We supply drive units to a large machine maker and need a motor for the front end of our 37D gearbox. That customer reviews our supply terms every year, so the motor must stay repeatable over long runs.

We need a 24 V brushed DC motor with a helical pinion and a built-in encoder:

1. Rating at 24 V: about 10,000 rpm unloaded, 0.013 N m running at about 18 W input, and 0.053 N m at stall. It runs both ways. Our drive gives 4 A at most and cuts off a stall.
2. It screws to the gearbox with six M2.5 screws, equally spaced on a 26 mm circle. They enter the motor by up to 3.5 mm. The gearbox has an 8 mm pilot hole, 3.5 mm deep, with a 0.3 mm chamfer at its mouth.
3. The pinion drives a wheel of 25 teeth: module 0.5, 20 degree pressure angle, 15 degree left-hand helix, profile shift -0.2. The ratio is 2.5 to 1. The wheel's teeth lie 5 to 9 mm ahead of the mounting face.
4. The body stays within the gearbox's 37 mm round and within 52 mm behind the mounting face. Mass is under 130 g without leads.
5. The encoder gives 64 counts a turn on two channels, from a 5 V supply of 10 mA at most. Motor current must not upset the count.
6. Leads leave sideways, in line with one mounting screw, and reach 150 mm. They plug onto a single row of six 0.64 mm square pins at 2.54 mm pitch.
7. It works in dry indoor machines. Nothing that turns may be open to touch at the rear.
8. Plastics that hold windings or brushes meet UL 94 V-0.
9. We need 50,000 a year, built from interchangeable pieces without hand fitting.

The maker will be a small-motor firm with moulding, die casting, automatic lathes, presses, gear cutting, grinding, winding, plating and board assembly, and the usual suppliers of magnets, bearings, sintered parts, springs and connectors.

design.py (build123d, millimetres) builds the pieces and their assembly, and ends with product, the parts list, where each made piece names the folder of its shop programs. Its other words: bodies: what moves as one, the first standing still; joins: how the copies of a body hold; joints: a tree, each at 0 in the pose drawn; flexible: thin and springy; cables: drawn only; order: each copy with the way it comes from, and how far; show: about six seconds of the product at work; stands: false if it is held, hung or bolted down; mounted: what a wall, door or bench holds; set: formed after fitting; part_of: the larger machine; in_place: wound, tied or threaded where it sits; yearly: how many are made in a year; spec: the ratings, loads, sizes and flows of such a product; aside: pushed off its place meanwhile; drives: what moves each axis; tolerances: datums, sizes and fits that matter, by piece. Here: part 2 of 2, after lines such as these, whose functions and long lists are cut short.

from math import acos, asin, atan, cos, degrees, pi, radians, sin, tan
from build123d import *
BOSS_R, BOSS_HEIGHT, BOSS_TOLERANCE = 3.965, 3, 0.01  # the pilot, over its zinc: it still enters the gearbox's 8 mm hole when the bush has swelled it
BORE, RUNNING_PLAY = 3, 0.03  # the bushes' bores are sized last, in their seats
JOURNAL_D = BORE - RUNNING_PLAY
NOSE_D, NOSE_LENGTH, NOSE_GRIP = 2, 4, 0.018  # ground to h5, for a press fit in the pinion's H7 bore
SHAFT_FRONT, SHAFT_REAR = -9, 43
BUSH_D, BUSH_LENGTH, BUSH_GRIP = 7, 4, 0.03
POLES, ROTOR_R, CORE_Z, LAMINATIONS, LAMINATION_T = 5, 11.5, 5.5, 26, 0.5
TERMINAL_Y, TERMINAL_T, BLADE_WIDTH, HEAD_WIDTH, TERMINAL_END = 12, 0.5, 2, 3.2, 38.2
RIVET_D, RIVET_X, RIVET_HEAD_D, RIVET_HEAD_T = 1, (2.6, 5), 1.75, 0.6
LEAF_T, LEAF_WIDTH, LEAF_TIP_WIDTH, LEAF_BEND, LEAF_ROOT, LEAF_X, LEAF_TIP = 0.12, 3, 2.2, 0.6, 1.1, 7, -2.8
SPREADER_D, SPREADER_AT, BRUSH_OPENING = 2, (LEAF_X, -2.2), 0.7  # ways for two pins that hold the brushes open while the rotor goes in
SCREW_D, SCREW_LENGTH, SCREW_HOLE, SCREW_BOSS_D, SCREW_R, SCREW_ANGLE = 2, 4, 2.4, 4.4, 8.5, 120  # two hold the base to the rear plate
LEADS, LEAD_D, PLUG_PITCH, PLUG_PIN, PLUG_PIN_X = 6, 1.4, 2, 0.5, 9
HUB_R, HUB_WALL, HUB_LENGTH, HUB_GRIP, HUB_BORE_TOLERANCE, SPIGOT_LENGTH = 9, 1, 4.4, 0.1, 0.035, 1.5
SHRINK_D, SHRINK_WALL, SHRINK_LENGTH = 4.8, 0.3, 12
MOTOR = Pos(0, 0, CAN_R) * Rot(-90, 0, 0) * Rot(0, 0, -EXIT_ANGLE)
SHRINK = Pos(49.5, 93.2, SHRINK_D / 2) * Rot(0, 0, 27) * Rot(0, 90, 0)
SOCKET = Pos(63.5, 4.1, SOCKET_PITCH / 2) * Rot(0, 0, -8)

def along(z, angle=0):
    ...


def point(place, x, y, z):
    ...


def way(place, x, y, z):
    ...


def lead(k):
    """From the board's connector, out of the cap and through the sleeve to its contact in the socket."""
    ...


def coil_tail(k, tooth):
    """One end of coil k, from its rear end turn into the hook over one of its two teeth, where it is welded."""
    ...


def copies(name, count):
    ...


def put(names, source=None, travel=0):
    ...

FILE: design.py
def brush_set(n):
    # The rivets go in plain and are upset in place
    inward = way(along(0, 180 * (n - 1)), 0, -1, 0)
    return {"group": f"brush set {n}", "steps": [
        put([f"Terminal-{n}"]), put([f"Brush leaf-{n}"], inward, 5), put([f"Rivet-{2 * n - 1}", f"Rivet-{2 * n}"], inward, 5),
        put([f"Brush-{n}"], way(along(0, 180 * (n - 1)), -1, 0, 0), 5)]}


FRONT, REAR = [0, -1, 0], [0, 1, 0]
CORE, COILS, SEGMENTS, CONTACTS = copies("Lamination", LAMINATIONS), copies("Coil", POLES), copies("Segment", POLES), copies("Socket contact", LEADS)
OPEN_BRUSHES = {f"{name}-{n}": way(along(0, 180 * (n - 1)), BRUSH_OPENING, 0, 0) for name in ("Brush", "Brush leaf") for n in (1, 2)}

product = {
    "name": "24 V DC motor with helical pinion and 64 CPR encoder",
    "yearly": 50000,
    "pieces": {
        "Can": {"folder": "can", "material": "steel DC01", "finish": "zinc steel", "set": True},
        "Bush": {"bought": "oil-filled sintered bronze flanged bush 3x7x4.6, flange 8.5x0.6", "material": "sintered bronze", "finish": "brass", "grams": 1.05},
        "Magnet": {"bought": "ferrite arc magnet Y30, radially oriented, 130 degrees x 18", "material": "ferrite", "finish": "#3a3a3c plastic", "grams": 11.5},
        "Magnet spring": {"folder": "magnet_spring", "material": "spring steel", "finish": "steel", "flexible": True},
        "Shaft": {"folder": "shaft", "material": "stainless steel 420", "finish": "stainless steel"},
        "Pinion": {"folder": "pinion", "material": "alloy steel 42CrMo4", "finish": "steel"},
        "Spacer": {"folder": "spacer", "material": "brass C360", "finish": "brass"},
        "Thrust washer": {"bought": "graphite-filled nylon thrust washer 3.1x5.5x0.5", "material": "PA6", "finish": "dark grey plastic", "grams": 0.01},
        "Oil slinger": {"bought": "vulcanised fibre oil-stop washer 2.9x8x0.3", "material": "fibre", "finish": "#8a3a2a plastic", "grams": 0.02},
        "Lamination": {"folder": "lamination", "material": "electrical steel M400-50A", "finish": "steel"},
        "Core insulator": {"folder": "core_insulator", "material": "PA6-GF30 V0", "finish": "#3f9a5a plastic"},
        "Coil": {"bought": "enamelled copper winding wire 0.15 mm, 100 turns, 6.7 ohm", "material": "copper", "finish": "copper", "grams": 1.1},
        "Commutator sleeve": {"folder": "commutator_sleeve", "material": "bakelite", "finish": "#4a3524 plastic"},
        "Segment": {"folder": "segment", "material": "copper", "finish": "copper", "set": True},
        "Varistor": {"bought": "ring varistor 11.4x7.2x0.8, five electrodes, 40 V", "material": "ceramic", "finish": "#70757a plastic", "grams": 0.2},
        "Rear plate": {"folder": "rear_plate", "material": "steel DC01", "finish": "zinc steel"},
        "Brush base": {"folder": "brush_base", "material": "PA6-GF30 V0", "finish": "#e8e2d0 plastic", "set": True},
        "Terminal": {"folder": "terminal", "material": "brass C260", "finish": "tin", "set": True},
        "Brush leaf": {"folder": "brush_leaf", "material": "phosphor bronze", "finish": "phosphor bronze", "flexible": True},
        "Rivet": {"bought": f"RIVET {RIVET_D}x{TERMINAL_T + LEAF_T:g}", "material": "brass C260", "finish": "brass"},
        "Brush": {"bought": "copper-graphite motor brush 2x2.2x3.5", "material": "graphite", "finish": "#2c2a28 plastic", "grams": 0.05},
        "Cap base": {"folder": "cap_base", "material": "PA6", "finish": "black plastic", "set": True},
        "Base screw": {"bought": f"ISO7045 M{SCREW_D}x{SCREW_LENGTH}"},
        "Encoder board": {"folder": "encoder_board", "material": "FR4", "finish": "green"},
        "Board connector": {"bought": "board-in connector, 6 ways, 2.0 mm pitch, side entry, 3 A", "material": "PA6", "finish": "black plastic", "grams": 0.4},
        "Disc hub": {"folder": "disc_hub", "material": "PA6", "finish": "black plastic"},
        "Encoder magnet": {"bought": "bonded ferrite ring magnet 20x11x2.5, 32 poles", "material": "ferrite", "finish": "#3a3230 plastic", "grams": 2},
        "Cap": {"folder": "cap", "material": "PA6", "finish": "black plastic"},
        "Lead sleeve": {"bought": f"heat-shrink sleeve 6.4 mm, {SHRINK_LENGTH} long", "material": "polyolefin", "finish": "black rubber", "grams": 0.07},
        "Socket housing": {"bought": "crimp connector housing 1x6, 2.54 mm pitch", "material": "PA6", "finish": "black plastic", "grams": 0.35},
        "Socket contact": {"bought": "female crimp terminal for 2.54 mm housings, 3 A", "material": "phosphor bronze", "finish": "tin", "grams": 0.08},
    },
    "bodies": {
        "stator": ["Can-1"],
        # The thrust washers float between the rotor and its bushes
        "rotor": ["Shaft-1", "Pinion-1", "Spacer-1", *copies("Thrust washer", 2), *CORE, *copies("Core insulator", 2), *COILS,
                  "Commutator sleeve-1", *SEGMENTS, "Varistor-1", "Oil slinger-1", "Disc hub-1", "Encoder magnet-1"],
    },
    "joins": [
        ["Bush-1", "Can-1", "press"], ["Bush-2", "Rear plate-1", "press"],
        *[[name, "Can-1", "glue"] for name in copies("Magnet", 2)],
        *[[name, "Shaft-1", "press"] for name in ["Pinion-1", "Spacer-1", *CORE, "Oil slinger-1", "Disc hub-1"]],
        *[[sheet, following, "press"] for sheet, following in zip(CORE, CORE[1:])],
        # The coils are wound over both insulators, and hold them on the core
        *[[name, end, "tie"] for name in COILS for end in copies("Core insulator", 2)],
        # Phenolic bears no press: the sleeve slides up to the core on heat-cured epoxy, and its lug clocks it to the slots
        *[["Commutator sleeve-1", name, "overmould"] for name in SEGMENTS], ["Commutator sleeve-1", "Shaft-1", "glue"],
        *[["Varistor-1", name, "solder"] for name in SEGMENTS],
        ["Can-1", "Rear plate-1", "stake"], ["Brush base-1", "Rear plate-1", "stake"],
        *[[f"Terminal-{n}", "Brush base-1", how] for n in (1, 2) for how in ("press", "stake")],
        *[[f"Brush leaf-{n}", f"Brush-{n}", "clamp"] for n in (1, 2)],
        ["Cap base-1", "Encoder board-1", "stake"],
        *[[name, "Encoder board-1", "solder"] for name in ("Terminal-1", "Terminal-2", "Board connector-1")],
        ["Encoder magnet-1", "Disc hub-1", "glue"], ["Cap-1", "Cap base-1", "snap"],
        *[[name, "Socket housing-1", "snap"] for name in CONTACTS],
    ],
    "joints": [{"name": "rotor", "type": "hinge", "on": "stator", "moves": "rotor", "at": point(MOTOR, 0, 0, 0), "axis": REAR}],
    # 0.022 V s/rad and 7.5 ohm: 10,000 rpm unloaded at 24 V, 0.013 N m at 0.75 A; at the 3 A stall the teeth saturate and leave 0.053 N m.
    "drives": [{"joint": "rotor", "by": ["Magnet-1", "Coil-1"], "rated": 0.013, "peak": 0.053, "speed": 60000, "brake": False}],
    # Motor rail, 24 V, 0.75 A running and 3 A at stall, from the host's H-bridge, which also fuses and stops it:
    #   red and black leads, board, terminals, leaves, brushes, segments, coils.
    # Encoder rail, 3.5 to 20 V, 10 mA, from the host's logic supply: blue (plus) and green (ground) leads to both Hall latches.
    # Channels A (yellow) and B (white), pulled up on the board, go to the host's counter inputs.
    "cables": [*[lead(k) for k in range(LEADS)], *[coil_tail(k, tooth) for k in range(POLES) for tooth in (0, 1)]],
    "order": [
        # The stops are sheared into the empty can, against a steel die that is keyed to the notch; the magnets are then glued in against them
        # The bush closes as it is pressed in: a polished pin, guided by the plate's seat, then sizes its bore to H7 and leaves its pores open
        put(["Can-1"]), put(["Bush-1"], REAR, 40), put(copies("Magnet", 2), REAR, 30), put(["Magnet spring-1"], REAR, 30),
        {"group": "motor unit", "steps": [
            # The rear bush is sized likewise, square to the plate, before the brush base goes on
            put(["Rear plate-1"]), put(["Bush-2"], REAR, 8), put(["Brush base-1"], FRONT, 8),
            brush_set(1), put(["@brush set 1"], FRONT, 16), brush_set(2), put(["@brush set 2"], FRONT, 16),
            {"group": "armature", "steps": [
                # The spacer goes on to the press's depth stop; the core, which leaves the die as one stack, is pressed up to it in one stroke
                put(["Shaft-1"]), put(["Spacer-1"], FRONT, 20),
                {"group": "core", "steps": [put(CORE[:1]), *[put([name], REAR, 2) for name in CORE[1:]]]}, put(["@core"], REAR, 40),
                put(["Core insulator-1"], FRONT, 20), put(["Core insulator-2"], REAR, 30),
                {"group": "commutator", "steps": [put(SEGMENTS), put(["Commutator sleeve-1"], FRONT, 12)]}, put(["@commutator"], REAR, 30),
                *[{"put": [name], "in_place": "wound"} for name in COILS],
                # The hooks are closed and welded before the varistor goes on; then the track is skimmed and the rotor balanced
                put(["Varistor-1"], REAR, 22), put(["Oil slinger-1"], REAR, 20),
                put(["Thrust washer-1"], FRONT, 15), put(["Thrust washer-2"], REAR, 20)]},
            {**put(["@armature"], FRONT, 22), "aside": OPEN_BRUSHES}]},
        put(["@motor unit"], REAR, 45), put(["Pinion-1"], FRONT, 8),
        put(["Cap base-1"], REAR, 16), put(copies("Base screw", 2), REAR, 16),
        {"group": "encoder", "steps": [put(["Encoder board-1"]), put(["Board connector-1"], FRONT, 6)]},
        put(["@encoder"], REAR, 14),
        {"group": "disc", "steps": [put(["Disc hub-1"]), put(["Encoder magnet-1"], FRONT, 6)]},
        put(["@disc"], REAR, 8), put(["Cap-1"], REAR, 14),
        # The harness is made up beforehand, and comes with the board
        put(["Lead sleeve-1"], way(SHRINK, 0, 0, 1), 15),
        {"group": "socket", "steps": [put(["Socket housing-1"]), put(CONTACTS, way(SOCKET, 0, 1, 0), 15)]},
        put(["@socket"], [0, 0, 1], 10),
    ],
    "show": [{"move": {"rotor": 720}, "seconds": 3, "steady": True}, {"move": {"rotor": -360}, "seconds": 3, "steady": True}],
    "tolerances": {
        "Can": {"features": [{"at": [BOSS_R, 0, -BOSS_HEIGHT / 2], "size": [-BOSS_TOLERANCE, BOSS_TOLERANCE]}]},
        "Bush": {"features": [{"at": [BORE / 2, 0, BUSH_LENGTH / 2], "size": "H7"}]},
        "Shaft": {"features": [{"at": [(NOSE_D + NOSE_GRIP) / 2, 0, SHAFT_FRONT + NOSE_LENGTH / 2], "size": "h5"}]},
        "Disc hub": {"features": [{"at": [(JOURNAL_D - HUB_GRIP) / 2, 0, HUB_LENGTH / 2], "size": [-HUB_BORE_TOLERANCE, HUB_BORE_TOLERANCE]}]},
    },
    "stands": False, "mounted": ["Can-1"], "part_of": "37 mm gearmotor",
    "spec": {"grams": 110, "volts": 24, "watts": 18, "mates": [["Can-1", "PCD 26"]],
             "loads": [{"joint": "rotor", "newton_metres": 0.053}, {"on": "Pinion-1", "newtons": 23, "way": [1, 0, 0]},
                       {"on": "Pinion-1", "newtons": 6, "way": REAR}]},
}
